A components maker that sells drive parts to machine builders needs a 400 W AC servo motor with a built-in encoder, for feed axes that index and reverse all day. Its servo drive already exists. Lost motion between rotor and output shaft isn't acceptable. Smaller and larger ratings will follow on the same flange and should reuse most of the tooling. A worn shaft seal must be replaceable without opening the motor.

The customer's machine fixes the front: 60 mm square flange, pilot 50 h7 x 3, four 5.5 mm holes on a 70 mm circle, screws fitted from behind. The 14 h6 shaft ends 30 mm from the face, with a 5 x 5 x 20 key and an M4 end thread 15 deep. Flying leads end in 4-way and 15-way plugs of 4.14 mm pitch.

The maker has presses, lathes, grinding, gear cutting, winding, welding, paint and electronics assembly, and buys castings, forgings, extrusions, mouldings, sintered parts, springs and rubber.

| Target | Value |
|---|---|
| Volume | 30,000 a year |
| Continuous | 1.27 N m at 3000 rpm |
| Peak; top speed | 3.8 N m; 3600 rpm |
| Drive | three-phase 220 V; 3 A continuous, 9 A peak |
| Winding at rated load, 40 °C room, on 250 x 250 x 6 aluminium plate | class B, 130 °C |
| Encoder | 5 V, 2500 lines, index, commutation tracks |
| Shaft load | 196 N across, 17.5 mm from the face; 68 N along |
| Bearing life at 3000 rpm | 20,000 h |
| Protection | IP54 |
| Length behind face | 155 mm at most |
| Height above shaft axis | 50 mm at most, without leads |
| Mass | 1.9 kg at most |
| Leads | 400 mm at least |
| Works cost | 60 euros |

## Design

**Getting 400 W out of a 60 mm square**

1. **The rotor sits directly on the output shaft.** A 5:1 gear would cut the rotor's torque to 0.25 N m, but the rotor would turn at 18,000 rpm and the teeth would bring play. Direct drive has neither fault. The rotor is 30 mm across and 60 mm long, so 1.27 N m asks for 1.27 / (2π x 0.015² x 0.06) = 15 kPa of shear at its surface. That is reasonable for rare-earth magnets without a fan.

2. **Eight poles and twelve slots, one coil to a tooth.** Coils spanning a whole pole would bridge about 16 mm at each end and cross one another. A tooth coil bridges about 7 mm and can be needle-wound in place. The shorter copper matters because heat is the tightest limit, and the winding machine serves the cost aim. Slot openings are 1.8 mm. The 0.2 mm liners leave 1.4 mm for a 1 mm needle.

3. **The turns follow from the drive.** With about 0.8 T in the gap, a tooth carries 0.8 T x 8 mm x 60 mm = 0.384 mWb. A phase is two parallel paths of 2 x 96 turns, which gives 3 x 4 x 192 x 0.384 mWb / √2 = 0.63 N m/A. Rated torque then needs about 2.1 A. Peak needs 6.1 A, or an estimated 6.5 A with saturation. At 3600 rpm the motor generates 0.63 x 377 / √3 = 137 V between lines, against 220 V. Resistance and inductance take more under load, so the inductance must still be worked out.

4. **One rotor lamination gives the skew.** Twelve slots and eight poles cog every 15°. The magnets' places stand 3.75° off the key tab, so turning over the rear half of the core sets the rows 7.5° apart without a second die. The core is pressed on with 0.03 mm of grip. Even 0.008 mm would hold roughly 70 N m by friction, so reversals bring no play.

**Heat**

5. **A 60 mm stack, and class F materials in a class B motor.** With a 50 mm stack the warm motor would draw 2.7 A and lose 59 W in its copper. I estimate 103 °C on the frame and 134 °C in mid-slot for it, 4 °C over the limit. At 60 mm each ampere gives a fifth more torque, so 2.25 A will do. A path is 29 m of 0.375 mm wire, and two in parallel make 2.23 Ω. The copper loses 3 x 2.25² x 2.23 x 1.4 = 47 W. The iron loses about 12 W, against 10 W in the shorter stack. In proportion to the heat, the frame comes to 40 + 63 x 59 / 69 = 94 °C and mid-slot to 94 + 31 x 47 / 59 = 119 °C, with 109 to 113 °C in the rest of the winding. All of that is still to be tested, so wire, liners and wedges are class F. The power cores are insulated with ETFE, since PVC would not last. The extra stack costs 10 mm and 0.16 kg, and both were free. It also takes a fifth more magnet and lamination steel, and more copper, which add to a works cost that is not yet worked out. A frame at 94 °C still burns a hand, so the motor's instructions must require an airy guard wherever it can be touched, and no motor may be delivered without them.

**A body that lets a key past**

6. **An extruded aluminium frame between two die-cast shields.** A cast barrel 95 mm long with 1° of draft would vary by 1.7 mm a side, against a wall of 3 mm. The 6063-T6 extrusion has no draft, needs little beyond boring and a few drilled holes, and is sawn to another length for other ratings. The stator is shrunk in, 54.08 mm into 54, to carry its heat out.

7. **Cut-back corners.** The mounting screws stand 24.75 mm from both centre lines. Arms 20 mm to each side leave 0.5 mm beside an 8.5 mm M5 head. Each arm has two corners: one takes an M3 tie screw, the other an encoder cover screw.

8. **Four M3 x 105 tie screws.** At 1.5 kN each, the joint's friction holds about 4 x 1500 x 0.12 x 0.028 = 20 N m against 3.8. The hot frame outgrows the steel and can add 190 MPa to the 300 MPa of tightening. I stop at 1.5 kN for that reason.

**Shaft load, seal and service**

9. **6202 fixed in front, 6001 sliding behind.** Their centres are 94 mm apart, and the load acts 29 mm ahead of the front one, which carries 196 x 123 / 94 = 256 N. The rear carries 60 N. Two fixed bearings would fight over 0.09 mm of unequal expansion at 80 K, so a wave washer loads the rear one with about 40 N. The 6001 is 28 mm across and passes the 31 mm stator bore.

10. **A steel retainer clamps the front bearing.** Its aluminium seat opens about 0.03 mm when hot, so a fit alone can't hold the ring. Three M2 screws run from the front through the seal cover into the retainer. With them out, the retainer can fall back only 1.5 mm and stays on its dowel. The seal can be changed with the motor off the machine but closed.

**Encoder and leads**

11. **A magnetic angle sensor.** A glass disc with a lamp would give finer lines, but it dislikes dirt and heat and costs more to align. A 6 mm magnet turns 2.2 mm from the board, and the electrical zero is stored after assembly. A steel cap screens stray fields.

12. **Low outlet blocks with forward-facing glands.** The 50 mm height calls for low blocks, and upright glands would add the bend of a 6.5 mm lead on top. Inside, the phases drop into solder forks on a ring board, with no connector to heat up. Earth goes to its own screw on the rear shield. The encoder harness has a latching plug that passes the cover's 10 mm hole lengthwise.

**Making at 30,000 a year**

- Shields, seal cover, encoder housing and cover, outlet blocks: A380 die castings, with bearing and spigot faces turned. Milling them from solid would break the cost aim.
- Frame: extruded, sawn, bored, painted.
- Laminations, retainer, balance plates: stamped. Encoder cap: drawn.
- Shaft: C45, turned, milled, hardened under the seal, ground. Encoder hub: turned brass.
- Insulators: moulded PA6-GF30. Outlet gaskets: moulded silicone. Cover gasket: die-cut NBR.
- Bought: bearings, seal, O-rings, magnets, fasteners, terminals, glands, leads and plugs.

**Assembly**

1. Bond the stator stack, fit insulators and liners, wind, wedge, solder the ring board, varnish.
2. Press plates and half cores onto the shaft. Glue and band the magnets, balance, magnetise.
3. Fit retainer, bearings and circlip, then front shield, seal cover and three screws.
4. Heat the frame and drop in the stator. Fit the power harness and solder its phases from the open rear.
5. Guide in the rotor, close the rear shield, fasten earth, tighten the tie screws crosswise.
6. Fit hub, encoder housing and board. Store the zero, add the cap, latch the plug, close the cover.

**Check against the brief**

| Target | Verdict |
|---|---|
| 30,000 a year | the processes suit it; machine hours are still to be worked out |
| 1.27 and 3.8 N m, 3600 rpm | to be tested; worked currents agree, voltage under load is open, see point 3 |
| Drive current | to be tested; estimates of 2.25 A hot and 6.5 A peak are within it |
| Class B | to be tested; the mid-slot estimate is 119 °C, see point 5 |
| Encoder | lines, index and tracks are wired; the sensor isn't in the model yet, and must be chosen for 2500 lines and tested for accuracy |
| Shaft load | met; 17 MPa bending at the front bearing and 16 in the circlip groove, or 64 with a notch factor of 4, against about 250 for C45 in fatigue |
| 20,000 h | fatigue met: (7650 / 349)³ million turns, 59,000 h; grease life near 100 °C to be worked out, a grease specified to suit, and tested |
| IP54 | to be tested |
| Length | met, 147 mm |
| Height | met, about 44 mm |
| Mass | met at 1.80 kg |
| Leads | encoder met, about 425 mm from gland to hood; power short, about 370 mm from gland to boot (402 with the plug): its cable must be cut to 485 mm, not 450 |
| Interfaces, plugs, rear screw access | met: pilot 49.975 to 50, shaft 13.989 to 14, plug pitch 4.14; access in point 7 |
| No lost motion | met by the pressed core, roughly 70 N m against 3.8 |
| Seal change | met, off the machine and with the key out |
| Other ratings | met: castings and lamination dies stay, lengths change |
| 60 euros | not costed, which must be done before release; served by extrusion, die casting, needle winding and one rotor die |

Weak spots that stay open:
- At its loosest sizes the hot stator fit falls to nothing, and retaining compound carries the torque, at peak only 0.014 MPa in shear.
- The rear bearing's outer ring may creep: its pocket needs an O-ring, unless endurance running shows no wear.
- NBR seals work near their heat limit. On a 94 °C frame the shaft seal's lip can pass 100 °C, so that seal must change to FKM.
- A damaged power lead means opening the rear end to unsolder it; the buyer has to be asked if that suits his repairs.
- The encoder cover stands 1 mm outside the flange on each side, and room for its 62 mm isn't confirmed by the buyer yet.

design.py (build123d, millimetres) builds the pieces and their assembly, and ends with product, the parts list, where each made piece names the folder of its shop programs. Its other words: bodies: what moves as one, the first standing still; joins: how the copies of a body hold; joints: a tree, each at 0 in the pose drawn; flexible: thin and springy; cables: drawn only; order: each copy with the way it comes from, and how far; show: about six seconds of the product at work; stands: false if it is held, hung or bolted down; mounted: what a wall, door or bench holds; in_place: wound, tied or threaded where it sits; yearly: how many are made in a year; spec: the ratings, loads, sizes and flows of such a product; drives: what moves each axis; tools: tool points with their payload; tolerances: datums, sizes and fits that matter, by piece. Part 1 of 3:

FILE: design.py
"""AC servo motor: 60 mm flange, 400 W, 220 V, 8 poles and 12 slots, with a 2500-line encoder."""

from functools import cache
from math import atan2, cos, degrees, radians, sin, sqrt, tan

from build123d import *


# Pieces on the motor's axis are built along their own z, which points to the rear; their y is up.
# Most names that end in _Y are distances behind the mounting face.
AXIS_HEIGHT = 31
DRAFT, CORE_DRAFT, CAST_R = 1, 2, 0.6
STOCK = 0.5  # on cast faces that are machined
LEAD_IN = 0.5

# Mounting face: 60 mm servo flange, four 5.5 holes on PCD 70, pilot 50 h7 x 3
HALF, FLANGE_T, FLANGE_R = 30, 5, 4.5
MOUNT_PCD, MOUNT_D = 70, 5.5
PILOT_D, PILOT_H = 49.99, 3
RECESS_D, RECESS_Y = 47.5, 2
BOSS_D, BOSS_Y, BOSS_HOLE_D = 36, -1, 19.5
SEAL_COVER_D, SEAL_COVER_T, SEAL_COVER_SPIGOT_L = 46.6, 1.5, 1.5
FLOOR_Y = RECESS_Y + SEAL_COVER_T

# Body: a square whose corners are cut back, so that a key reaches the mounting screws
ARM, EDGE_R, ROOT_R, SEAM = 20, 1.5, 4.5, 0.5
FRAME_Y, REAR_Y, REAR_T = 13, 108, 5
FRAME_L, BACK_Y = REAR_Y - FRAME_Y, REAR_Y + REAR_T
CORNER_X, CORNER_Y = 25.5, 16  # tie screws stand in one pinwheel, cover screws in its mirror image
TIE_L, TIE_SEAT_D, TIE_SEAT_H, TIE_THREAD, TIE_DRILL = 105, 6, 3.5, 9, 10.2
WASHER_D, SEALING_WASHER_T, LOCK_WASHER_T = 5.8, 0.5, 0.4  # under the tie screws and the earth screw
LOBE_PIN_D, SIDE_PIN_D, TIE_PIN_D, PIN_DEPTH, SIDE_PIN_AT = 4.5, 3, 2.5, 7.5, (26.7, 11.3)  # cores in the front shield's corners
FRONT_BORE_D, STATOR_BORE_D, EXTRUDED_BORE_D = 53, 54, 52
FRONT_SPIGOT_L, SPIGOT_L, SPIGOT_PLAY, SPIGOT_INSIDE_D = 7, 4.5, 0.03, 48
DOWEL_D, DOWEL_L, DOWEL_SUNK, DOWEL_GRIP, DOWEL_AT = 2, 8, 4.75, 0.02, (27.4, -11.3)  # ISO 2338; one clocks each shield on the frame
DOWEL_DRILL_D, DOWEL_HOLE_DEPTH, LOCATING_D, LOCATING_DEPTH = 1.85, 5.5, 2.1, 3.6
CAST_PEG_D, CAST_PEG_L, CAST_PEG_DEPTH = 1.9, 1.5, 1.8  # they clock the encoder's housing and cover on the rear shield
CORD, GROOVE_AT, GROOVE_W, GROOVE_DEPTH = 1.5, 1, 2, 1.2  # O-rings, squeezed 20%
FRONT_ORING_D, REAR_ORING_D = 50, 51
CLOSE_M2, M2_CLEAR, M3_CLEAR = 2.2, 2.4, 3.4

# Bearings (bore, outside, width, inner ring's shoulder, ball) and seal
FRONT_BEARING, FRONT_BEARING_Y = (15, 35, 11, 21.4, 6), 6  # 6202, the fixed one
REAR_BEARING, REAR_BEARING_Y = (12, 28, 8, 17.1, 4.8), 101.5  # 6001, sliding
SLIDING_PLAY, WAVE_GAP, WAVE_PRESS = 0.015, 1.5, 0.1
SEAL_D, SEAL_W, SEAL_Y, SEAL_GRIP = 25, 4, 0, 0.2
RELIEF_D, HOUSING_D, POCKET_Y = 30.5, 40, 6.5
RETAINER_D, RETAINER_BORE, RETAINER_T, RETAINER_GAP = 47, 30, 3, 0.25  # it clamps a bearing that is 0.12 under width too
RETAINER_Y = FRONT_BEARING_Y + FRONT_BEARING[2]
RETAINER_PCD, RETAINER_SCREWS, RETAINER_SCREW_L = 42, 3, 18
RETAINER_SEAT_D, RETAINER_DOWEL_ANGLE = RETAINER_D + 0.2, 60  # seat and dowel keep it in line while its screws are out
HUB_D, HUB_L, WEB_T, RIB_W, RIB_H = 34, 7, 3, 7, 1  # rear shield
EARTH_R, EARTH_ANGLE, LUG_T, LUG_L, LUG_ANGLE = 22, 130, 0.8, 11, 22  # the earth screw stands on the shield's rear face
EARTH_WINDOW, EARTH_WINDOW_R = (8, 5), 20.5  # the earth core passes through it with its lug on

# Shaft: end 14 h6 x 30 with an M4 centre hole, keyway to DIN 6885 A
SHAFT_D, TIP_Y, STEP_Y, TIP_CHAMFER = 13.995, -30, -5, 1
TIP_THREAD, TIP_DRILL = 15, 17
KEY_W, KEY_L, KEYWAY_W, KEYWAY_DEPTH, KEY_Y = 5, 20, 4.97, 3, -17.5
BEARING_GRIP, PLATE_GRIP, CORE_GRIP = 0.006, 0.04, 0.03  # k5 seats, and the press fits of balance plates and rotor core
CORE_GROOVE_W, CORE_GROOVE_R, TAB_W, TAB_R = 3, 7, 2.9, 7.15  # the rotor core is keyed by a tab in its bore
CLIP_GROOVE_D, CLIP_GROOVE_W, CLIP_T = 14.3, 1.1, 1  # DIN 471
COLLAR_D, CORE_BORE, NECK_D = 19, 16, 15
STUB_D, STUB_Y, END_Y, FLAT_DEPTH, FLAT_L = 8, 110, 121.5, 0.5, 7  # encoder end

# Stator, needle-wound
SHEET, SHEETS, STACK_Y = 0.5, 120, 29
STACK_L = SHEET * SHEETS
STATOR_D, STATOR_BORE = STATOR_BORE_D + 0.08, 31  # shrink fit
SLOTS, TOOTH_W, SHOE_X, SLOT_FLOOR, SLOT_CROWN, SLOT_OPENING, SLOT_R, TIP_R = 12, 4, 16.5, 24.2, 24.8, 1.8, 0.4, 0.3
SLOT_PITCH = 360 / SLOTS
STATOR_ANGLE = SLOT_PITCH / 2  # a slot lies under the power outlet
INDEX_D, INDEX_DEPTH, INDEX_ANGLE = 2, 0.7, 30  # keyway behind a tooth, by which the stator is clocked as it is shrunk in
PEG_ANGLES, PEG_PCD, PEG_HOLE_D, PEG_D, PEG_L = (0, 150, -150), 51.4, 1.2, 1.05, 1.5  # the insulators fit one way only
LINER_T, CUFF, LINER_EDGE = 0.2, 2.5, 15.8  # the cuffs stand beyond both ends of the stack, and the edges line the slot's opening
WEDGE_L, WEDGE_FOOT_Y, WEDGE_PLAY = 67, 2.45, 0.15
INSULATOR_H, INSULATOR_D, INSULATOR_PLAY, INSULATOR_DRAFT = 7.5, 52.6, 0.05, 0.5
PAD_H, PAD_R, CHEEK_W, CHEEK_T = 3, 0.8, 6.2, 1
TURNS, WIRE_D, ENAMELLED_D, NEEDLE_LANE = 96, 0.375, 0.41, 1.3  # the needle is 1 across; the turns lie in layers, and fill 71% of the room beside its lane
COIL_INNER, COIL_OUTER = SHOE_X + 2 * LINER_T + WEDGE_PLAY, 23.9
PIN_D, PIN_WING, PIN_X, PIN_Y, PIN_SUNK, PIN_PROUD = 0.8, 0.04, 25.35, 2.2, 3, 0.8  # the winder wraps each end of a coil round a pin
BAY_W, BAY_Z, WRAP_H = 8.4, 5.5, 1.2
BOARD_T, RING_D, RING_BORE, PIN_HOLE_D = 1.6, 53.1, 30, 1.1
RING_Y = STACK_Y + STACK_L + INSULATOR_H
TAB_ANGLES, TAB_SIZE, TAB_PCD, TAB_H, TAB_PLAY = (30, 150, 240), (1.2, 3), 51.6, 3.2, 0.1  # they lead the board onto the pins, one way only
PHASE_PCD, PHASE_ANGLES, PHASE_HOLE_D, FIRST_COIL = 41, (75, 90, 105), 1.6, 75
FORK_D, FORK_H, FORK_SLOT, FORK_FLOOR, FORK_SHANK_D = 2.2, 3.4, 1, 1, 1.35
BARRIER_T, BARRIER_L, BARRIER_NOTCH = 0.25, 12.5, (4.4, 3)

# Rotor
POLES, SEGMENTS, CORE_D, KEEPER_W, KEEPER_H = 8, 2, 24, 0.9, 0.7
SKEW = 7.5  # between the two halves of the core: half of the 15 degrees in which 12 slots and 8 poles cog
MAGNET_T, MAGNET_CROWN, MAGNET_ARC, MAGNET_L, GLUE_LINE = 2.7, 0.3, 40, 29.6, 0.05
BAND_D, PLATE_D, PLATE_T = 30, 29, 2

# Encoder, 37 across and 26.5 long
SENSOR_HUB_D, SENSOR_HUB_L, SENSOR_HUB_BORE_L, SET_SCREW_AT, SET_SCREW_L = 16, 12.2, 7, 3.5, 4
SENSOR_HUB_Y = END_Y - SENSOR_HUB_BORE_L
DISC_D, DISC_T, DISC_SUNK, VENT_D, HUB_EDGE = 6, 3, 2.5, 5, 0.3
ENCODER_PILOT_D, ENCODER_PILOT_L, ENCODER_PILOT_PLAY, ENCODER_HOLE_D = 21, 1.5, 0.15, 17.4
CASE_D, CASE_WALL, CASE_H, CASE_FLOOR = 36, 2, 15.6, 2.5
EAR_PCD, EAR_L, EAR_W, EAR_PEG_AT = 43, 51, 12, (20.5, 4.3)
POST_PCD, POST_D, POST_H, POST_THREAD, POST_DRILL = 28, 5, 16.4, 4.5, 5.5
SENSOR_BOARD_D, SENSOR_BOARD_Y = 34.5, BACK_Y + POST_H
STANDOFF_L, STANDOFF_STUD, STANDOFF_AF = 8, 5, 3.5
CAP_D, CAP_T, CAP_H, CAP_R, CAP_FLAT_Y = 37.2, 0.5, 16, 2, 12.5
CAP_Y = SENSOR_BOARD_Y + BOARD_T + STANDOFF_L + CAP_T
WAYS, SOCKET_PITCH, SOCKET_AT, SOCKET_MOUTH, SOCKET_DEPTH, SOCKET_H = 15, 1, 11, 2.6, 4.8, 4.2
SOCKET_W, SOCKET_WALL, NOSE_L, NOSE_H, HEADER_PROUD = (WAYS + 2) * SOCKET_PITCH, 0.5, 3.8, 1.9, 3
LATCH_W, LATCH_T, LATCH_BARB, LATCH_AT = 4, 0.4, 0.35, 0.8

# Encoder cover and outlets
GASKET_T, GASKET_GAP = 1.5, 1.2  # metal stops keep the squeeze at 20%
COVER_Y, COVER_END_Y = BACK_Y + GASKET_GAP, 147
COVER_L = COVER_END_Y - COVER_Y
COVER_HALF, COVER_ARM, COVER_DRAFT, COVER_EDGE_R, COVER_END_R, COVER_LIP = 31, 21, 2, 2, 1, 0.6
COVER_WALL, COLUMN_CORNER, SEAT_WALL, SEAT_THREAD, SEAT_DRILL = 2.5, (21.5, 8.2), 5.5, 3.8, 4.4
COVER_STOP, COVER_STOP_AT = (4.6, 2.4), (-24.9, 9.8)
NICHE_DEPTH, NICHE_X, NICHE_Y, NICHE_R, COVER_SCREW_L = 3.5, 21.8, 11, 3, 35
GASKET_INSET, GASKET_BORE, GASKET_WINDOW = 0.2, 50, (54.8, 22.4)
BLOCK_W, BLOCK_L, BLOCK_H, BLOCK_R, BLOCK_TOP_R, FOOT = 23, 15, 12.5, 1.5, 0.6, 0.5
ROOM_W, ROOM_FRONT, ROOM_BACK, ROOM_H = 8, 4, 1.8, 10.5
BLOCK_SEAT_D, BLOCK_SEAT_Z, BLOCK_SCREW_L = 4.4, 7.6, 12
BLOCK_STOP_D, BLOCK_STOP_YS, SEALING_HOLE_D = 2.4, (-4.5, 0, 4.5), 1.8  # the gaskets close round the screws
POWER_BLOCK_Y, POWER_SCREWS, POWER_GLAND_X = 97.5, [(-7.8, 0), (7.8, 0)], 0
ENCODER_BLOCK_X, ENCODER_BLOCK_Y, ENCODER_SCREWS, ENCODER_GLAND_X = 8.3, 136, [(-7.6, -3.5), (7.6, 3.5)], 3.5
POWER_DROP_AT, POWER_DROP_D, POWER_COLLAR_BORE, POWER_COLLAR_L = (0, 2), 8, 4.5, 3  # the earth core's lug passes it
ENCODER_DROP_AT, ENCODER_DROP_D, ENCODER_COLLAR_BORE, ENCODER_COLLAR_L = (0, 1), 10, 4.2, 6  # the board's plug passes it lengthwise
GLAND_THREAD, GLAND_THREAD_L, GLAND_TAP, GLAND_DRILL = 10, 4, 5.5, 7.2  # M10 x 1
GLAND_AF, GLAND_HEX_L, GLAND_NOSE_D, GLAND_L = 12, 2.5, 11.5, 5.5
LEAD_D, SHEATH_T, CORE_WIRE_D, SIGNAL_WIRE_D = 6.5, 0.9, 1.5, 0.7
CORE_LAY, CORE_BEND_R, CORE_SLEEVE_D, CORE_SLEEVE_BORE = 0.8, 5.8, 4.6, 4  # of the four power cores, in the outlet
CORE_DROP_AT = (0, ROOM_FRONT - BLOCK_L / 2 + 0.5 + CORE_BEND_R)  # behind the connection board
SLEEVE_D, SLEEVE_BORE, SLEEVE_R, SLEEVE_ANGLE, SLEEVE_RUN, LOOP_R = 4.3, 3.7, 4, 35, 2, 6.5  # over the signal wires' loop

# Labels
LABEL_T, LABEL_R = 0.1, 0.5
RATING_LABEL, RATING_LABEL_Y = (29, 24), 37.5
WARNING_LABEL, WARNING_LABEL_Y = (18, 46), 58.5

# Plugs: Mini-Universal MATE-N-LOK, pitch 4.14
PLUG_PITCH, SILO_W, SILO_L, PLUG_L, PLUG_RIM, BOOT_Z = 4.14, 3.6, 8, 22, 1.5, 19
NECK_Z, CONTACT_END, PLUG_GRIP = 6, 17, 0.04
POWER_GRID, ENCODER_GRID = (2, 2), (3, 5)
BOOT_L, BOOT_GRIP, HOOD_L, HOOD_CLAMP_L = 13, 4, 14, 7
BOOT_T, BOOT_DIMPLE_D, BOOT_DIMPLE_Z, HOOD_NECK_L, HOOD_NECK_DEPTH = 13, 1, 9, 1.5, 1
TIE_R, TIE_T, TIE_W = 12.6, 1, 2.8

# The hank of leads, as it is tied for shipping; its places are counted from HANK_Y behind the mounting face
HANK_Y = 10
POWER_PLUG = Pos(0, HANK_Y, 0) * Location((-5, -13, 80), (-81, -8, 30))
ENCODER_PLUG = Pos(0, HANK_Y, 0) * Location((-24, 17, 82), (-78, -5, 22))
HANK_TIE = Pos(0, HANK_Y, 0) * Location((-33, 71, 98), (-67, -10, -54))
POWER_HANK = [
    (-1.5, 67.5, 68), (-7.5, 62.5, 67), (-15.5, 62, 66.5), (-23.5, 64, 67), (-30.5, 67, 70), (-35, 67, 76.5), (-36.5, 68.5, 84.5),
    (-35, 74, 90.5), (-33, 82, 91), (-31.5, 90, 88.5), (-32, 98, 87), (-34.5, 105.5, 88.5), (-35.5, 109.5, 94), (-34.5, 108.5, 100.5),
    (-31, 103.5, 104), (-27.5, 96.5, 103), (-26.5, 89.5, 100.5), (-27, 82.5, 96.5), (-27.5, 75.5, 92), (-24, 68.5, 89), (-22.5, 64, 83),
    (-26, 62.5, 77), (-33.5, 60.5, 75), (-40.5, 59.5, 78.5), (-43.5, 59.5, 85.5), (-42.5, 60, 93.5), (-41, 64.5, 100), (-39.5, 71, 105.5),
    (-39.5, 78, 109.5), (-42, 84.5, 113), (-44, 91.5, 115.5), (-42, 99, 115.5), (-36, 102.5, 113), (-29.5, 100.5, 111), (-26, 93.5, 110),
    (-27.5, 85.5, 109), (-30, 77.5, 108.5), (-29.5, 70, 106.5), (-26, 63.5, 103), (-19, 60.5, 99), (-13.5, 57, 94.5), (-12, 50, 91),
    (-11.5, 42, 89), (-10, 34, 87), (-9, 26.5, 86),
]
ENCODER_HANK = [
    (12.5, 105, 69), (15, 97.5, 70), (15.5, 89.5, 71.5), (16, 81.5, 73.5), (14.5, 74, 75.5), (9, 69, 75.5), (1, 67.5, 75.5),
    (-7, 68, 74.5), (-15, 69.5, 74), (-23, 70.5, 76), (-28.5, 68, 81), (-31.5, 64, 87), (-37, 65.5, 92), (-42, 70.5, 96),
    (-45, 75.5, 102), (-48, 81, 107.5), (-50, 87, 112), (-51, 94, 115.5), (-49, 101.5, 116.5), (-45, 106.5, 112.5), (-41, 106.5, 106.5),
    (-39, 102, 100.5), (-38, 94.5, 97.5), (-38, 86.5, 97), (-37.5, 78.5, 97.5), (-35.5, 70.5, 99), (-34, 62.5, 99.5), (-37, 55, 99),
    (-40.5, 48.5, 96), (-43.5, 44, 90.5), (-44.5, 42, 83), (-41.5, 42.5, 75.5), (-35, 44, 70.5), (-27.5, 46, 68.5), (-20.5, 48.5, 70.5),
    (-15.5, 51.5, 76.5), (-13.5, 55.5, 82.5), (-15, 60.5, 88), (-19.5, 64.5, 93), (-23, 68.5, 99), (-24.5, 75, 103.5), (-21.5, 81, 107.5),
    (-17.5, 85.5, 112.5), (-18, 91.5, 117), (-23.5, 96, 119), (-30.5, 97, 117.5), (-36, 94.5, 113.5), (-37.5, 89.5, 108), (-34.5, 83.5, 104),
    (-30.5, 78, 100.5), (-29.5, 70.5, 96.5), (-28, 63.5, 93),
]

AXIS = Plane((0, 0, AXIS_HEIGHT), x_dir=(-1, 0, 0), z_dir=(0, 1, 0)).location
FLIP = Rot(180, 0, 0)
UP, DOWN = (Align.CENTER, Align.CENTER, Align.MIN), (Align.CENTER, Align.CENTER, Align.MAX)
POWER_SEAT = Pos(0, POWER_BLOCK_Y, AXIS_HEIGHT + HALF)
ENCODER_SEAT = Location((ENCODER_BLOCK_X, COVER_Y, AXIS_HEIGHT + COVER_HALF), (-COVER_DRAFT, 0, 0)) * Pos(0, ENCODER_BLOCK_Y - COVER_Y, 0)
ON_GASKET = Pos(0, 0, GASKET_GAP)


def station(y, angle=0):
    """A place on the motor's axis, y behind the mounting face."""
    return AXIS * Location((0, 0, y), (0, 0, angle))


def slope(length, angle):
    return length * tan(radians(angle))


def turned(point, angle):
    x, y = point
    return x * cos(radians(angle)) - y * sin(radians(angle)), x * sin(radians(angle)) + y * cos(radians(angle))


def pattern(point, count):
    """The point, repeated evenly round the axis."""
    return [turned(point, 360 * k / count) for k in range(count)]


def grid(columns, rows):
    return [((c - (columns - 1) / 2) * PLUG_PITCH, (r - (rows - 1) / 2) * PLUG_PITCH) for c in range(columns) for r in range(rows)]


MOUNT_HOLES = pattern(turned((MOUNT_PCD / 2, 0), 45), 4)
TIE_HOLES = pattern((CORNER_X, CORNER_Y), 4)
COVER_HOLES = pattern((-CORNER_X, CORNER_Y), 4)
SIDE_PINS = pattern(SIDE_PIN_AT, 4) + pattern((SIDE_PIN_AT[0], -SIDE_PIN_AT[1]), 4)[1:]  # the dowel takes the eighth place
RETAINER_HOLES = pattern((RETAINER_PCD / 2, 0), RETAINER_SCREWS)
RETAINER_DOWEL_AT = turned((RETAINER_PCD / 2, 0), RETAINER_DOWEL_ANGLE)
EARTH_AT = turned((EARTH_R, 0), EARTH_ANGLE)
COVER_PEGS = pattern(COVER_STOP_AT, 4)[:2]
EAR_HOLES = pattern((EAR_PCD / 2, 0), 2)
POST_HOLES = pattern((POST_PCD / 2, 0), 2)
PEG_HOLES = [turned((PEG_PCD / 2, 0), angle) for angle in PEG_ANGLES]
COIL_ANGLES = [FIRST_COIL + k * SLOT_PITCH for k in range(SLOTS)]
PHASE_HOLES = [turned((PHASE_PCD / 2, 0), angle) for angle in PHASE_ANGLES]


def outline(corners, plane=Plane.XY):
    """A sketch through corners (x, y) or (x, y, radius)."""
    with BuildSketch(plane) as sketch:
        Polygon(*[corner[:2] for corner in corners], align=None)
        for x, y, radius in [corner for corner in corners if len(corner) == 3]:
            fillet(sketch.vertices().sort_by_distance((x, y, 0))[0], radius)
    return sketch.sketch


def half_section(corners):
    """Half a section through the axis, as (radius, z), to be revolved."""
    return outline(corners, Plane.XZ)


def cross(half, arm, edge=0, root=0):
    """Corners of the body's section."""
    quarter = [((half, arm), edge), ((arm, arm), root), ((arm, half), edge)]
    return [(*turned(point, 90 * k), radius)[: 3 if radius else 2] for k in range(4) for point, radius in quarter]


@cache
def tapped_hole(thread, pitch, thread_depth, drill_depth):
    """A blind tapped hole with its drill point; the mouth is at the origin, and it runs to -z."""
    core = (thread - pitch) / 2
    with BuildPart() as hole:
        revolve(half_section([(0, 1), (thread / 2, 1), (thread / 2, -thread_depth), (core, -thread_depth), (core, -drill_depth), (0, -drill_depth - slope(core, 20))]))
    return hole.part


@cache
def blind_hole(d, depth):
    """A drilled hole with its point; the mouth is at the origin, and it runs to -z."""
    with BuildPart() as hole:
        revolve(half_section([(0, 1), (d / 2, 1), (d / 2, -depth), (0, -depth - slope(d / 2, 20))]))
    return hole.part


@cache
def cast_peg():
    """It hangs from z = 0, and its tip leads it in."""
    r = CAST_PEG_D / 2
    with BuildPart() as peg:
        revolve(half_section([(0, 0), (r, 0), (r - 0.05, 0.3 - CAST_PEG_L), (r - 0.35, -CAST_PEG_L), (0, -CAST_PEG_L)]))
    return peg.part


def upright_edges(part):
    return part.edges().filter_by(Axis.Z, tolerance=10)


# ---------------------------------------------------------------- housing

# Turned contours, as (radius, z) in the order of cutting
FRONT_FACE = [(PILOT_D / 2 - 0.3, -PILOT_H), (PILOT_D / 2, 0.3 - PILOT_H), (PILOT_D / 2, 0), (1.5 * HALF, 0)]
FRONT_SPIGOT_R, REAR_SPIGOT_R = (FRONT_BORE_D - SPIGOT_PLAY) / 2, (STATOR_BORE_D - SPIGOT_PLAY) / 2
FRONT_END_Y = FRAME_Y + FRONT_SPIGOT_L
FRONT_SPIGOT = [(FRONT_SPIGOT_R - LEAD_IN, FRONT_END_Y), (FRONT_SPIGOT_R, FRONT_END_Y - LEAD_IN), (FRONT_SPIGOT_R, FRAME_Y), (1.25 * HALF, FRAME_Y)]
FRONT_BORE = [
    (RETAINER_SEAT_D / 2 + 0.3, FRONT_END_Y), (RETAINER_SEAT_D / 2, FRONT_END_Y - 0.3), (RETAINER_SEAT_D / 2, RETAINER_Y - RETAINER_GAP),
    (FRONT_BEARING[1] / 2 + LEAD_IN, RETAINER_Y - RETAINER_GAP), (FRONT_BEARING[1] / 2, RETAINER_Y - RETAINER_GAP - LEAD_IN),
    (FRONT_BEARING[1] / 2, FRONT_BEARING_Y), (RELIEF_D / 2, FRONT_BEARING_Y), (RELIEF_D / 2, FLOOR_Y + 0.3), (RELIEF_D / 2 + 0.3, FLOOR_Y),
]
SEAL_COVER_END, SEAL_COVER_R = FLOOR_Y + SEAL_COVER_SPIGOT_L, (RELIEF_D - SPIGOT_PLAY) / 2
SEAL_COVER_SPIGOT = [(SEAL_COVER_R - 0.3, SEAL_COVER_END), (SEAL_COVER_R, SEAL_COVER_END - 0.3), (SEAL_COVER_R, FLOOR_Y), (RECESS_D / 2, FLOOR_Y)]
SEAL_COVER_BORE = [(SEAL_D / 2 + LEAD_IN, SEAL_COVER_END), (SEAL_D / 2, SEAL_COVER_END - 2 * LEAD_IN), (SEAL_D / 2, SEAL_Y), (BOSS_HOLE_D / 2, SEAL_Y), (BOSS_HOLE_D / 2, BOSS_Y)]
REAR_SPIGOT = [(REAR_SPIGOT_R - LEAD_IN, -SPIGOT_L), (REAR_SPIGOT_R, LEAD_IN - SPIGOT_L), (REAR_SPIGOT_R, 0), (1.25 * HALF, 0)]
REAR_POCKET_R, REAR_POCKET_Z = (REAR_BEARING[1] + SLIDING_PLAY) / 2, REAR_BEARING_Y + REAR_BEARING[2] + WAVE_GAP - REAR_Y
REAR_BORE = [(REAR_POCKET_R + LEAD_IN, -HUB_L), (REAR_POCKET_R, LEAD_IN - HUB_L), (REAR_POCKET_R, REAR_POCKET_Z), (ENCODER_PILOT_D / 2, REAR_POCKET_Z), (ENCODER_PILOT_D / 2, REAR_T + STOCK)]
SHOULDER_Z = STACK_Y - FRAME_Y
FRAME_BORE = [
    (STATOR_BORE_D / 2 + LEAD_IN, FRAME_L), (STATOR_BORE_D / 2, FRAME_L - 2 * LEAD_IN), (STATOR_BORE_D / 2, SHOULDER_Z),
    (FRONT_BORE_D / 2, SHOULDER_Z), (FRONT_BORE_D / 2, 2 * LEAD_IN), (FRONT_BORE_D / 2 + LEAD_IN, 0),
]


def outside_of(contour):
    """What the lathe takes off an outside contour that starts at the free end."""
    return half_section([*contour, (contour[-1][0], contour[0][1])])


def inside_of(contour):
    return half_section([*contour, (0, contour[-1][1]), (0, contour[0][1])])


def groove(bore, z):
    floor = bore / 2 - GROOVE_DEPTH
    return half_section([(floor, z), (bore / 2, z), (bore / 2, z + GROOVE_W), (floor, z + GROOVE_W)])


def cored(steps):
    """The cored, drafted hole for bores (diameter, from, to) that open toward +z."""
    return inside_of([point for d, low, high in steps for point in ((d / 2 - 0.3 - slope(high - low, 3), low), (d / 2 - 0.3, high))])


@cache
def front_recess():
    """The core that forms the seal cover's recess."""
    with BuildPart() as core:
        revolve(inside_of([(RECESS_D / 2, -PILOT_H - STOCK), (RECESS_D / 2 - 0.3, FLOOR_Y)]))
    return core.part


@cache
def front_shield_casting():
    """The die parts at the mounting face."""
    top, seat, joint, end = -PILOT_H - STOCK, RETAINER_Y + STOCK, FRAME_Y + STOCK, FRONT_END_Y
    with BuildPart() as casting:
        with BuildSketch(Plane.XY.offset(-STOCK)):
            RectangleRounded(2 * HALF, 2 * HALF, FLANGE_R)
        extrude(amount=FLANGE_T + STOCK, taper=DRAFT)
        extrude(outline(cross(HALF, ARM, EDGE_R, ROOT_R), Plane.XY.offset(-STOCK)), joint + STOCK, dir=(0, 0, 1), taper=DRAFT)
        # the seam beside the frame
        chamfer(casting.faces().sort_by(Axis.Z)[-1].edges(), SEAM + STOCK)
        # pilot and spigot
        revolve(half_section([(0, top), (PILOT_D / 2 + STOCK, top), (PILOT_D / 2 + STOCK + 0.15, 0), (0, 0)]))
        revolve(half_section([(0, FRAME_Y), (FRONT_SPIGOT_R + STOCK + 0.15, FRAME_Y), (FRONT_SPIGOT_R + STOCK, end), (0, end)]))
        # recess for the seal cover, and the cored bearing seat
        add(front_recess(), mode=Mode.SUBTRACT)
        revolve(cored([(RELIEF_D, FLOOR_Y, FRONT_BEARING_Y + STOCK), (FRONT_BEARING[1], FRONT_BEARING_Y + STOCK, seat), (RETAINER_SEAT_D, seat, end)]), mode=Mode.SUBTRACT)
        # pockets between the bearing housing and the wall, with a rib at each retainer screw and at the dowel
        with BuildSketch(Plane.XY.offset(seat)) as pockets:
            Circle(RETAINER_SEAT_D / 2 - CAST_R)
            Circle(HOUSING_D / 2 - STOCK, mode=Mode.SUBTRACT)
            with PolarLocations(RETAINER_PCD / 2, RETAINER_SCREWS):
                Rectangle(RIB_W, RIB_W - 1, mode=Mode.SUBTRACT)
            with Locations(RETAINER_DOWEL_AT):
                Rectangle(RIB_W, RIB_W - 2, RETAINER_DOWEL_ANGLE, mode=Mode.SUBTRACT)
            fillet(pockets.vertices(), 1.4)
        extrude(amount=POCKET_Y - seat, taper=3, mode=Mode.SUBTRACT)
        fillet(casting.edges(Select.LAST).group_by(Axis.Z)[0], CAST_R)
        # the thick corners are cored out, and the tie screws' holes get a lead
        for d, points in ((LOBE_PIN_D, COVER_HOLES), (SIDE_PIN_D, SIDE_PINS), (TIE_PIN_D, TIE_HOLES)):
            with Locations(*[(x, y, joint) for x, y in points]):
                Cone(d / 2 - slope(PIN_DEPTH, CORE_DRAFT), d / 2, PIN_DEPTH, align=DOWN, mode=Mode.SUBTRACT)
    return casting.part


def make_front_shield():
    with BuildPart() as shield:
        add(front_shield_casting())
        revolve(outside_of(FRONT_FACE), mode=Mode.SUBTRACT)
        split(bisect_by=Plane.XY.offset(-PILOT_H))
        revolve(outside_of(FRONT_SPIGOT), mode=Mode.SUBTRACT)
        revolve(groove(FRONT_BORE_D, FRAME_Y + GROOVE_AT), mode=Mode.SUBTRACT)
        revolve(inside_of(FRONT_BORE), mode=Mode.SUBTRACT)
        with Locations(*MOUNT_HOLES):
            Hole(MOUNT_D / 2)
        with Locations(*RETAINER_HOLES):
            Hole(M2_CLEAR / 2)
        with Locations(*[(x, y, FRAME_Y) for x, y in TIE_HOLES]):
            add(tapped_hole(3, 0.5, TIE_THREAD, TIE_DRILL), mode=Mode.SUBTRACT)
        with Locations((*DOWEL_AT, FRAME_Y)):
            add(blind_hole(LOCATING_D, LOCATING_DEPTH), mode=Mode.SUBTRACT)
        with Locations((*RETAINER_DOWEL_AT, RETAINER_Y - RETAINER_GAP)):
            add(blind_hole(DOWEL_D - DOWEL_GRIP, DOWEL_HOLE_DEPTH), mode=Mode.SUBTRACT)
    return shield.part


@cache
def seal_cover_casting():
    """The die parts at the back of its rim."""
    back = FLOOR_Y + STOCK
    with BuildPart() as casting:
        revolve(half_section([
            (0, BOSS_Y), (BOSS_D / 2 - 0.2, BOSS_Y, 1), (BOSS_D / 2 + 0.2, RECESS_Y, 0.6), (SEAL_COVER_D / 2 - 0.1, RECESS_Y), (SEAL_COVER_D / 2, back),
            (SEAL_COVER_R + STOCK, back), (SEAL_COVER_R + STOCK - 0.1, SEAL_COVER_END), (0, SEAL_COVER_END),
        ]))
        revolve(cored([(BOSS_HOLE_D, BOSS_Y, SEAL_Y + STOCK), (SEAL_D, SEAL_Y + STOCK, SEAL_COVER_END)]), mode=Mode.SUBTRACT)
    return casting.part


def make_seal_cover():
    with BuildPart() as cover:
        add(seal_cover_casting())
        revolve(outside_of(SEAL_COVER_SPIGOT), mode=Mode.SUBTRACT)
        revolve(inside_of(SEAL_COVER_BORE), mode=Mode.SUBTRACT)
        with Locations(*RETAINER_HOLES):
            Hole(CLOSE_M2 / 2)
    return cover.part


def frame_top():
    """The power outlet's seat, in the frame's own coordinates."""
    return station(FRAME_Y).inverse() * POWER_SEAT


FRAME_DOWELS = [Pos(*DOWEL_AT) * FLIP, Pos(*DOWEL_AT, FRAME_L)]


def make_frame():
    with BuildPart() as frame:
        extrude(outline(cross(HALF, ARM, EDGE_R, ROOT_R)), FRAME_L, dir=(0, 0, 1))
        with Locations(*TIE_HOLES):
            Hole(M3_CLEAR / 2)
        revolve(inside_of(FRAME_BORE), mode=Mode.SUBTRACT)
        with Locations(*FRAME_DOWELS):
            add(blind_hole(DOWEL_D - DOWEL_GRIP, DOWEL_HOLE_DEPTH), mode=Mode.SUBTRACT)
        with Locations(frame_top()):
            with Locations(POWER_DROP_AT):
                Hole(POWER_DROP_D / 2, BLOCK_H)
            with Locations(*POWER_SCREWS):
                Hole(2 / 2, BLOCK_H)  # M2
    return frame.part


@cache
def earth_window():
    """The core that pierces the rear shield's web."""
    with BuildPart() as core:
        with BuildSketch(Plane.XY.offset(REAR_T - WEB_T - CAST_R)):
            with Locations((0, EARTH_WINDOW_R)):
                SlotOverall(*EARTH_WINDOW)
        extrude(amount=CAST_R + WEB_T + STOCK, taper=4)
    return core.part


@cache
def rear_pockets():
    """The cores between four ribs, which carry the earth screw and the encoder's screws."""
    with BuildPart() as cores:
        with BuildSketch(Plane.XY.offset(-RIB_H)) as pockets:
            Circle(SPIGOT_INSIDE_D / 2 - 0.3)
            Circle(HUB_D / 2 + 0.3, mode=Mode.SUBTRACT)
            for angle in (0, EARTH_ANGLE):
                Rectangle(2 * HALF, RIB_W, angle, mode=Mode.SUBTRACT)
            fillet(pockets.vertices(), 1.5)
        for pocket in pockets.sketch.faces():
            core = extrude(pocket, RIB_H + REAR_T - WEB_T, mode=Mode.PRIVATE).solid()
            add(core.draft(core.faces().filter_by(Axis.Z, reverse=True), Plane.XY.offset(-RIB_H), 6))
        fillet(cores.edges().group_by(Axis.Z)[-1], CAST_R)
    return cores.part


@cache
def rear_shield_casting():
    """The die parts at the plate's front face."""
    back = REAR_T + STOCK
    with BuildPart() as casting:
        extrude(outline(cross(HALF, ARM, EDGE_R, ROOT_R), Plane.XY.offset(-STOCK)), back + STOCK, dir=(0, 0, 1), taper=CORE_DRAFT)
        # spigot and bearing hub
        revolve(half_section([
            (0, -HUB_L), (HUB_D / 2 - 0.3, -HUB_L, 0.5), (HUB_D / 2, -RIB_H), (SPIGOT_INSIDE_D / 2, -RIB_H), (SPIGOT_INSIDE_D / 2 + 0.3, -SPIGOT_L, 0.4),
            (REAR_SPIGOT_R + STOCK, -SPIGOT_L), (REAR_SPIGOT_R + STOCK + 0.15, 0), (0, 0),
        ]))
        seat = REAR_POCKET_Z - STOCK
        revolve(inside_of([(REAR_POCKET_R - 0.3, -HUB_L), (REAR_POCKET_R - 0.8, seat), (ENCODER_PILOT_D / 2 - 0.3, seat), (ENCODER_PILOT_D / 2 - 0.6, back)]), mode=Mode.SUBTRACT)
        add(rear_pockets(), mode=Mode.SUBTRACT)
        add(earth_window(), mode=Mode.SUBTRACT)
    return casting.part


def make_rear_shield():
    with BuildPart() as shield:
        add(rear_shield_casting())
        revolve(outside_of(REAR_SPIGOT), mode=Mode.SUBTRACT)
        revolve(groove(STATOR_BORE_D, -GROOVE_AT - GROOVE_W), mode=Mode.SUBTRACT)
        revolve(inside_of(REAR_BORE), mode=Mode.SUBTRACT)
        split(bisect_by=Plane.XY.offset(REAR_T), keep=Keep.BOTTOM)
        with Locations(*[(x, y, REAR_T) for x, y in TIE_HOLES]):
            CounterBoreHole(M3_CLEAR / 2, TIE_SEAT_D / 2, TIE_SEAT_H)
        with Locations(*COVER_HOLES, *EAR_HOLES, EARTH_AT):
            Hole(3 / 2)  # M3
        with Locations(*[(x, y, REAR_T) for x, y in (EAR_PEG_AT, *COVER_PEGS)]):
            add(blind_hole(LOCATING_D, CAST_PEG_DEPTH), mode=Mode.SUBTRACT)
        with Locations(Pos(*DOWEL_AT) * FLIP):
            add(blind_hole(LOCATING_D, LOCATING_DEPTH), mode=Mode.SUBTRACT)
    return shield.part


def make_bearing_retainer():
    with BuildPart() as retainer:
        with BuildSketch():
            Circle(RETAINER_D / 2)
            Circle(RETAINER_BORE / 2, mode=Mode.SUBTRACT)
        extrude(amount=RETAINER_T)
        with Locations(*RETAINER_HOLES):
            Hole(2 / 2)  # M2
        with Locations(RETAINER_DOWEL_AT):
            Hole(CLOSE_M2 / 2)
    return retainer.part


def cover_top():
    """The encoder outlet's seat, in the cover's own coordinates."""
    return station(COVER_Y).inverse() * ENCODER_SEAT


def niche(grow=0):
    """Corners of the step for a cover screw's head, open to the side and to the cut-back corner."""
    return [(-NICHE_X + grow, NICHE_Y - grow, NICHE_R + grow), (-NICHE_X + grow, COVER_HALF), (-1.2 * COVER_HALF, COVER_HALF), (-1.2 * COVER_HALF, NICHE_Y - grow)]


NICHE_Z = COVER_L - NICHE_DEPTH


@cache
def cover_room():
    """The encoder's chamber, less the screw columns and the pad under the outlet."""
    half, arm = COVER_HALF - COVER_WALL, COVER_ARM - COVER_WALL
    column_x, column_y = COLUMN_CORNER
    quarter = [(arm, -arm), (column_x, -column_y), (half, -column_y), (half, arm)]
    with BuildPart() as room:
        extrude(outline([turned(point, 90 * k) for k in range(4) for point in quarter]), COVER_L - COVER_WALL, dir=(0, 0, 1))
        draft(room.faces().filter_by(Axis.Z, reverse=True), Plane.XY, COVER_DRAFT)
        fillet(upright_edges(room.part), COVER_EDGE_R)
        fillet(room.faces().sort_by(Axis.Z)[-1].edges(), 2 * CAST_R)
        for k in range(4):
            with BuildSketch(Plane.XY.offset(NICHE_Z - COVER_WALL).rotated((0, 0, 90 * k))):
                add(outline(niche(COVER_WALL - 1)))
            extrude(amount=NICHE_DEPTH + 1, taper=-5, mode=Mode.SUBTRACT)
        with Locations(cover_top()):
            with Locations((0, BLOCK_L / 2, -SEAT_WALL)):
                Box(BLOCK_W + BLOCK_L, 2 * BLOCK_L, BLOCK_H, align=UP, mode=Mode.SUBTRACT)
    return room.part


@cache
def cover_screw_pin():
    """The cored hole for a cover screw."""
    with BuildPart() as pin:
        Cone(M3_CLEAR / 2 + slope(NICHE_Z, 1.8), M3_CLEAR / 2, NICHE_Z, align=UP)
    return pin.part


@cache
def encoder_cover_casting():
    with BuildPart() as cover:
        extrude(outline(cross(COVER_HALF, COVER_ARM)), COVER_L, dir=(0, 0, 1))
        draft(cover.faces().filter_by(Axis.Z, reverse=True), Plane.XY, COVER_DRAFT)
        fillet(upright_edges(cover.part).sort_by_distance((0, 0, 0))[4:], COVER_EDGE_R)
        fillet(upright_edges(cover.part).sort_by_distance((0, 0, 0))[:4], ROOT_R)
        fillet(cover.faces().sort_by(Axis.Z)[-1].edges(), COVER_END_R)
        chamfer(cover.faces().sort_by(Axis.Z)[0].edges(), COVER_LIP)
        for k in range(4):
            with BuildSketch(Plane.XY.offset(NICHE_Z).rotated((0, 0, 90 * k))):
                add(outline(niche()))
            extrude(amount=NICHE_DEPTH + 1, taper=-5, mode=Mode.SUBTRACT)
        add(cover_room(), mode=Mode.SUBTRACT)
        with Locations(*COVER_HOLES):
            add(cover_screw_pin(), mode=Mode.SUBTRACT)
        # a stop beside each screw locates the gasket and lands on the rear shield; two carry pegs
        with BuildSketch():
            with PolarLocations(0, 4):
                with Locations(COVER_STOP_AT):
                    RectangleRounded(*COVER_STOP, CAST_R)
        extrude(amount=-GASKET_GAP, taper=5)
        with Locations(*[(x, y, -GASKET_GAP) for x, y in COVER_PEGS]):
            add(cast_peg())
    return cover.part


def make_encoder_cover():
    with BuildPart() as cover:
        add(encoder_cover_casting())
        with Locations(cover_top()):
            with Locations(ENCODER_DROP_AT):
                Hole(ENCODER_DROP_D / 2, SEAT_WALL + 1)
            with Locations(*ENCODER_SCREWS):
                add(tapped_hole(2, 0.4, SEAT_THREAD, SEAT_DRILL), mode=Mode.SUBTRACT)
    return cover.part


def make_cover_gasket():
    with BuildPart() as gasket:
        with BuildSketch() as sheet:
            add(outline(cross(COVER_HALF - GASKET_INSET, COVER_ARM - GASKET_INSET, COVER_EDGE_R, ROOT_R)))
            Circle(GASKET_BORE / 2, mode=Mode.SUBTRACT)
            with PolarLocations(0, 2, 0, 180):
                RectangleRounded(*GASKET_WINDOW, 0.5, mode=Mode.SUBTRACT)
            with Locations(*COVER_HOLES):
                Circle(M3_CLEAR / 2, mode=Mode.SUBTRACT)
        extrude(amount=GASKET_T)
    return gasket.part


# ---------------------------------------------------------------- outlets, built upright on their gasket


def gland_seat(x):
    """The middle of the gland's seat on a block's drafted front; z points out of it."""
    return Location((x, slope(BLOCK_H / 2, DRAFT) - BLOCK_L / 2, BLOCK_H / 2), (90 - DRAFT, 0, 0))


@cache
def outlet_room():
    """Where the cores turn down."""
    with BuildPart() as room:
        Box(ROOM_W, BLOCK_L - ROOM_FRONT - ROOM_BACK, ROOM_H, align=UP)
        draft(room.faces().filter_by(Axis.Z, reverse=True), Plane.XY, 3)
        fillet(room.edges().group_by(Axis.Z)[1] + room.edges().group_by(Axis.Z)[2], BLOCK_R)
    return room.part


def block_stops(screws):
    """Two feet in line with each screw, which stand on the motor through the gasket."""
    return [(x, y) for x, screw_y in screws for y in BLOCK_STOP_YS if abs(y - screw_y) > BLOCK_STOP_D]


def outlet_casting(screws):
    with BuildPart() as block:
        with BuildSketch():
            RectangleRounded(BLOCK_W, BLOCK_L, BLOCK_R)
        extrude(amount=BLOCK_H, taper=DRAFT)
        fillet(block.faces().sort_by(Axis.Z)[-1].edges(), BLOCK_TOP_R)
        with Locations((0, (ROOM_FRONT - ROOM_BACK) / 2)):
            add(outlet_room(), mode=Mode.SUBTRACT)
        with Locations(*[(x, y, BLOCK_SEAT_Z) for x, y in screws]):
            Cone(BLOCK_SEAT_D / 2 - 0.15, BLOCK_SEAT_D / 2 + 0.15, BLOCK_H - BLOCK_SEAT_Z, align=UP, mode=Mode.SUBTRACT)
        with Locations(*block_stops(screws)):
            Cone(BLOCK_STOP_D / 2 - 0.1, BLOCK_STOP_D / 2, GASKET_GAP, align=DOWN)
    return block.part


def outlet_block(screws, gland_x):
    with BuildPart() as block:
        add(outlet_casting(screws))
        with Locations(*screws):
            Hole(M2_CLEAR / 2)
        with Locations(gland_seat(gland_x)):
            add(tapped_hole(GLAND_THREAD, 1, GLAND_TAP, GLAND_DRILL), mode=Mode.SUBTRACT)
    return block.part


def make_power_outlet():
    return outlet_block(POWER_SCREWS, POWER_GLAND_X)


def make_encoder_outlet():
    return outlet_block(ENCODER_SCREWS, ENCODER_GLAND_X)


def outlet_gasket(screws, drop_at, drop_d, bore_at, bore, collar_l):
    """One moulding seals the block's foot and lines the hole that the cores drop through."""
    with BuildPart() as gasket:
        with BuildSketch():
            RectangleRounded(BLOCK_W + 2 * FOOT, BLOCK_L + 2 * FOOT, BLOCK_R + FOOT)
        extrude(amount=GASKET_T)
        with Locations(drop_at):
            Cylinder(drop_d / 2, collar_l, align=DOWN)
        with Locations(bore_at):
            Hole(bore / 2)
        with Locations(*screws):
            Hole(SEALING_HOLE_D / 2)
        with Locations(*block_stops(screws)):
            Hole(BLOCK_STOP_D / 2)
    return gasket.part


def make_power_gasket():
    return outlet_gasket(POWER_SCREWS, POWER_DROP_AT, POWER_DROP_D, CORE_DROP_AT, POWER_COLLAR_BORE, POWER_COLLAR_L)


def make_encoder_gasket():
    return outlet_gasket(ENCODER_SCREWS, ENCODER_DROP_AT, ENCODER_DROP_D, ENCODER_DROP_AT, ENCODER_COLLAR_BORE, ENCODER_COLLAR_L)


def label(size):
    with BuildPart() as film:
        with BuildSketch():
            RectangleRounded(*size, LABEL_R)
        extrude(amount=LABEL_T)
    return film.part


def make_rating_label():
    return label(RATING_LABEL)


def make_warning_label():
    return label(WARNING_LABEL)


# ---------------------------------------------------------------- stator


def mirrored(corners):
    return [*corners, *[(x, -y, *radius) for x, y, *radius in reversed(corners)]]


def under_shoe(x, y):
    """Where the line at x across a tooth comes within y of the middle of the slot about +x."""
    return x / cos(radians(SLOT_PITCH / 2)) - slope(y, SLOT_PITCH / 2), -y


def slot_side(inset=0):
    """One side of the slot about +x, inset from the iron: the tooth's tip, the corners at its shoe and at the yoke, and the crown of the floor."""
    half, shoe, floor, crown = radians(SLOT_PITCH / 2), SHOE_X + inset, SLOT_FLOOR - inset, SLOT_CROWN - inset
    flank = [(*turned((x, TOOTH_W / 2 + inset), -SLOT_PITCH / 2), SLOT_R - inset) for x in (shoe, floor)]
    return [(*under_shoe(shoe, SLOT_OPENING / 2 - inset), TIP_R + inset), *flank, (crown, (crown * cos(half) - floor) / sin(half), 2 - inset)]


def slot_outline():
    """A slot with its opening, which runs out into the bore."""
    return mirrored([(STATOR_BORE / 2 - 1, -SLOT_OPENING / 2, TIP_R), *slot_side()])


INDEX_AT = turned(((STATOR_D + INDEX_D) / 2 - INDEX_DEPTH, 0), INDEX_ANGLE)


def make_stator_lamination():
    with BuildPart() as lamination:
        with BuildSketch():
            Circle(STATOR_D / 2)
            Circle(STATOR_BORE / 2, mode=Mode.SUBTRACT)
            with PolarLocations(0, SLOTS, SLOT_PITCH / 2):
                add(outline(slot_outline()), mode=Mode.SUBTRACT)
            with Locations(*PEG_HOLES):
                Circle(PEG_HOLE_D / 2, mode=Mode.SUBTRACT)
            with Locations(INDEX_AT):
                Circle(INDEX_D / 2, mode=Mode.SUBTRACT)
        extrude(amount=SHEET)
    return lamination.part


def make_slot_liner():
    """Its cuffs lie along the insulators' pads, cheeks and rings."""
    outer, inner = (mirrored([(LINER_EDGE, inset - SLOT_OPENING / 2), *slot_side(inset)]) for inset in (0, LINER_T))
    with BuildPart() as liner:
        extrude(outline([*outer, *reversed(inner)]), STACK_L + 2 * CUFF, dir=(0, 0, 1))
    return liner.part


def make_slot_wedge():
    """A strip folded to a T: its feet shut the slot behind the liner's lips, and its doubled web parts the two phases in the needle's lane."""
    under, over = SHOE_X + LINER_T, SHOE_X + 2 * LINER_T
    toe = [turned((x, WEDGE_FOOT_Y), -SLOT_PITCH / 2) for x in (under, over)]
    with BuildPart() as wedge:
        extrude(outline(mirrored([under_shoe(under, LINER_T), *toe, under_shoe(over, LINER_T), (SLOT_CROWN - LINER_T - INSULATOR_PLAY, -LINER_T)])), WEDGE_L, dir=(0, 0, 1))
    return wedge.part


def insulator_body(d):
    """It lies on the stack's end, inside the outline of the iron, so that the liners' cuffs stand beside it."""
    half_pad, cheek = TOOTH_W / 2 - INSULATOR_PLAY, SHOE_X - CHEEK_T / 2
    with BuildPart() as insulator:
        # the outer ring and the inner cheeks keep the coils' heads in place
        with BuildSketch():
            Circle(d / 2)
        extrude(amount=INSULATOR_H, taper=INSULATOR_DRAFT)
        with BuildSketch():
            RegularPolygon(SLOT_FLOOR + INSULATOR_PLAY, SLOTS, major_radius=False, rotation=SLOT_PITCH / 2)
        extrude(amount=INSULATOR_H, taper=-INSULATOR_DRAFT, mode=Mode.SUBTRACT)
        with BuildSketch():
            with PolarLocations(cheek, SLOTS):
                Rectangle(CHEEK_T, CHEEK_W)
        extrude(amount=INSULATOR_H, taper=INSULATOR_DRAFT)
        # a pad with round edges over each tooth lifts the wire over the cuffs
        pad = [(-half_pad, 0), (half_pad, 0), (half_pad, PAD_H, PAD_R), (-half_pad, PAD_H, PAD_R)]
        for k in range(SLOTS):
            extrude(outline(pad, Plane.YZ.offset(cheek)).rotate(Axis.Z, k * SLOT_PITCH), SLOT_CROWN - cheek, dir=(*turned((1, 0), k * SLOT_PITCH), 0))
        with Locations(*[(x, y, -PEG_L) for x, y in PEG_HOLES]):
            Cone(PEG_D / 2 - 0.1, PEG_D / 2, PEG_L, align=UP)
    return insulator.part


def make_end_insulator():
    return insulator_body(INSULATOR_D)

def make_terminal_insulator():
    """The rear one: it also holds the terminal pins, and carries and clocks the connection board."""
    with BuildPart() as insulator:
        add(insulator_body(RING_D))
        # a bay behind each coil, in which its two pins stand
        with BuildSketch(Plane.XY.offset(BAY_Z)):
            with PolarLocations(PIN_X, SLOTS):
                Rectangle(BAY_W / 2, BAY_W)
        extrude(amount=INSULATOR_H - BAY_Z, taper=-2 * DRAFT, mode=Mode.SUBTRACT)
        with Locations(*[(*point, BAY_Z) for y in (-PIN_Y, PIN_Y) for point in pattern((PIN_X, y), SLOTS)]):
            Cylinder(PIN_D / 2, PIN_SUNK, align=DOWN, mode=Mode.SUBTRACT)
        with BuildSketch(Plane.XY.offset(INSULATOR_H)):
            with Locations(*[Rot(0, 0, angle - STATOR_ANGLE) * Pos(TAB_PCD / 2, 0) for angle in TAB_ANGLES]):
                RectangleRounded(*TAB_SIZE, 0.5)
        extrude(amount=TAB_H, taper=DRAFT)
        chamfer(insulator.edges().group_by(Axis.Z)[-1], 0.3)
    return insulator.part


PIN_L = PIN_SUNK + INSULATOR_H - BAY_Z + BOARD_T + PIN_PROUD


def make_terminal_pin():
    """Four swaged wings on its foot cut into the insulator, and the floor of its hole sets its height."""
    with BuildPart() as pin:
        Cylinder(PIN_D / 2, PIN_L, align=UP)
        chamfer(pin.edges().filter_by(GeomType.CIRCLE), 0.3)
        with Locations((0, 0, PIN_SUNK / 2)):
            with PolarLocations(0, 2, 0, 180):
                Box(PIN_D + 2 * PIN_WING, 0.15, PIN_SUNK / 2)
    return pin.part


def make_coil():
    """The envelope of the turns round the tooth on +x, with both ends of the wire wrapped round their pins."""
    core_w, core_l, core_r = TOOTH_W + 2 * LINER_T, STACK_L + 2 * PAD_H, PAD_H - CUFF
    with BuildPart() as coil:
        for x in (COIL_INNER, COIL_OUTER):
            build = slope(x, SLOT_PITCH / 2) - NEEDLE_LANE / 2 / cos(radians(SLOT_PITCH / 2)) - core_w / 2
            with BuildSketch(Plane.YZ.offset(x)):
                RectangleRounded(core_w + 2 * build, core_l + 2 * build, core_r + build)
        loft(ruled=True)
        with BuildSketch(Plane.YZ):
            RectangleRounded(core_w, core_l, core_r)
        extrude(amount=SLOT_FLOOR, mode=Mode.SUBTRACT)
        with Locations(*[(PIN_X, y, STACK_L / 2 + BAY_Z) for y in (-PIN_Y, PIN_Y)]):
            Cylinder(PIN_D / 2 + ENAMELLED_D, WRAP_H, align=UP)
            with Locations(Location((0, 0, ENAMELLED_D), (0, -90, 0))):
                Cylinder(ENAMELLED_D / 2, PIN_X - COIL_OUTER + ENAMELLED_D, align=UP)
            Cylinder(PIN_D / 2 + 0.02, WRAP_H, align=UP, mode=Mode.SUBTRACT)
    return coil.part


def coil_ends(k):
    """Where the pins for the start and the end of coil k stand."""
    return [turned((PIN_X, y), COIL_ANGLES[k]) for y in (-PIN_Y, PIN_Y)]


PIN_HOLES = [end for k in range(SLOTS) for end in coil_ends(k)]


def board_outline():
    """A ring with a notch for each of the insulator's tabs."""
    with BuildSketch() as ring:
        Circle(RING_D / 2)
        Circle(RING_BORE / 2, mode=Mode.SUBTRACT)
        with Locations(*[Rot(0, 0, angle) * Pos((TAB_PCD - TAB_SIZE[0]) / 2 - TAB_PLAY, 0) for angle in TAB_ANGLES]):
            RectangleRounded(TAB_SIZE[1], TAB_SIZE[1] + 2 * TAB_PLAY, 0.6, align=(Align.MIN, Align.CENTER), mode=Mode.SUBTRACT)
    return ring.sketch


def make_connection_board():
    with BuildPart() as board:
        extrude(board_outline(), BOARD_T)
        with Locations(*PIN_HOLES):
            Hole(PIN_HOLE_D / 2)
        with Locations(*PHASE_HOLES):
            Hole(PHASE_HOLE_D / 2)
    return board.part


def make_phase_terminal():
    """A solder fork that stands on the board's rear face; its slot runs along x."""
    with BuildPart() as fork:
        Cylinder(FORK_D / 2, FORK_H, align=UP)
        Cylinder(FORK_SHANK_D / 2, BOARD_T, align=DOWN)
        with Locations((0, 0, FORK_FLOOR)):
            Box(FORK_D, FORK_SLOT, FORK_H, align=UP, mode=Mode.SUBTRACT)
    return fork.part


def make_barrier_tape():
    """It lies between the terminal pins and the frame; the power cores come in by its notch."""
    with BuildPart() as tape:
        Cylinder(RING_D / 2 + BARRIER_T, BARRIER_L, align=UP)
        Hole(RING_D / 2)
        with Locations((0, RING_D / 2, BARRIER_L)):
            Box(BARRIER_NOTCH[0], BARRIER_NOTCH[0], BARRIER_NOTCH[1], align=DOWN, mode=Mode.SUBTRACT)
    return tape.part


# ---------------------------------------------------------------- rotor

FRONT_SEAT_D, REAR_SEAT_D, CORE_SEAT_D = FRONT_BEARING[0] + BEARING_GRIP, REAR_BEARING[0] + BEARING_GRIP, CORE_BORE + PLATE_GRIP
STUB_SEAT_D = STUB_D - 0.02
COLLAR_END_Y, NECK_Y = STACK_Y - PLATE_T, STACK_Y + STACK_L + PLATE_T + 1
# Steps of the shaft from each end toward the collar: (diameter, from, to, chamfer)
FRONT_STEPS = [(SHAFT_D, TIP_Y, STEP_Y, TIP_CHAMFER), (FRONT_SEAT_D, STEP_Y, RETAINER_Y, 0.6), (COLLAR_D, RETAINER_Y, COLLAR_END_Y, 0.3)]
REAR_STEPS = [(STUB_SEAT_D, END_Y, STUB_Y, LEAD_IN), (REAR_SEAT_D, STUB_Y, REAR_BEARING_Y, LEAD_IN), (NECK_D, REAR_BEARING_Y, NECK_Y, 0.3), (CORE_SEAT_D, NECK_Y, COLLAR_END_Y, 0.6)]
CENTRE_HOLE_D = 2.5


def stepped(steps):
    """The contour over such steps, as (radius, z); a chamfer that is higher than its step takes all of it."""
    points = []
    for d, start, end, edge in steps:
        if points and edge >= d / 2 - points[-1][0]:
            edge = d / 2 - points[-1][0]
        else:
            points.append((d / 2 - edge, start))
        points += [(d / 2, start + edge * (1 if end > start else -1)), (d / 2, end)]
    return points


def make_shaft():
    with BuildPart() as shaft:
        revolve(half_section([(0, TIP_Y), *stepped(FRONT_STEPS), *reversed(stepped(REAR_STEPS)), (0, END_Y)]))
        with Locations((0, 0, FRONT_BEARING_Y)):
            Cylinder(COLLAR_D / 2, CLIP_GROOVE_W, align=DOWN, mode=Mode.SUBTRACT)
            Cylinder(CLIP_GROOVE_D / 2, CLIP_GROOVE_W, align=DOWN)
        with Locations(Pos(0, 0, TIP_Y) * FLIP):
            add(tapped_hole(4, 0.7, TIP_THREAD, TIP_DRILL), mode=Mode.SUBTRACT)
        revolve(half_section([(0, END_Y), (CENTRE_HOLE_D / 2, END_Y), (0, END_Y - slope(CENTRE_HOLE_D / 2, 60))]), mode=Mode.SUBTRACT)
        with BuildSketch(Plane.YZ.offset(SHAFT_D / 2 - KEYWAY_DEPTH)):
            with Locations((0, KEY_Y)):
                SlotOverall(KEY_L, KEYWAY_W, rotation=90)
        extrude(amount=KEY_W, mode=Mode.SUBTRACT)
        # groove for the rotor core's tab, open to the rear
        with BuildSketch(Plane.YZ.offset(CORE_GROOVE_R)):
            SlotCenterPoint((0, REAR_BEARING_Y), (0, STACK_Y), CORE_GROOVE_W)
        extrude(amount=CORE_GROOVE_W, mode=Mode.SUBTRACT)
        # flat for the encoder hub's set screw
        with Locations((STUB_D / 2 - FLAT_DEPTH, 0, END_Y)):
            Box(STUB_D, STUB_D, FLAT_L, align=(Align.MIN, Align.CENTER, Align.MAX), mode=Mode.SUBTRACT)
    return shaft.part


def make_rotor_lamination():
    with BuildPart() as lamination:
        with BuildSketch():
            Circle(CORE_D / 2)
            # keepers between the magnets stand half the skew off the tab, so that a half stack that is turned over gives all of it
            with PolarLocations(CORE_D / 2, POLES, 180 / POLES + SKEW / 2):
                RectangleRounded(2 * KEEPER_H, KEEPER_W, 0.3)
            Circle((CORE_SEAT_D - CORE_GRIP) / 2, mode=Mode.SUBTRACT)
            with Locations((TAB_R, 0)):
                RectangleRounded(2, TAB_W, 0.3, align=(Align.MIN, Align.CENTER))
        extrude(amount=SHEET)
    return lamination.part


def make_balance_plate():
    with BuildPart() as plate:
        Cylinder(PLATE_D / 2, PLATE_T, align=UP)
        Hole(CORE_BORE / 2)
    return plate.part


MAGNET_R = CORE_D / 2 + GLUE_LINE
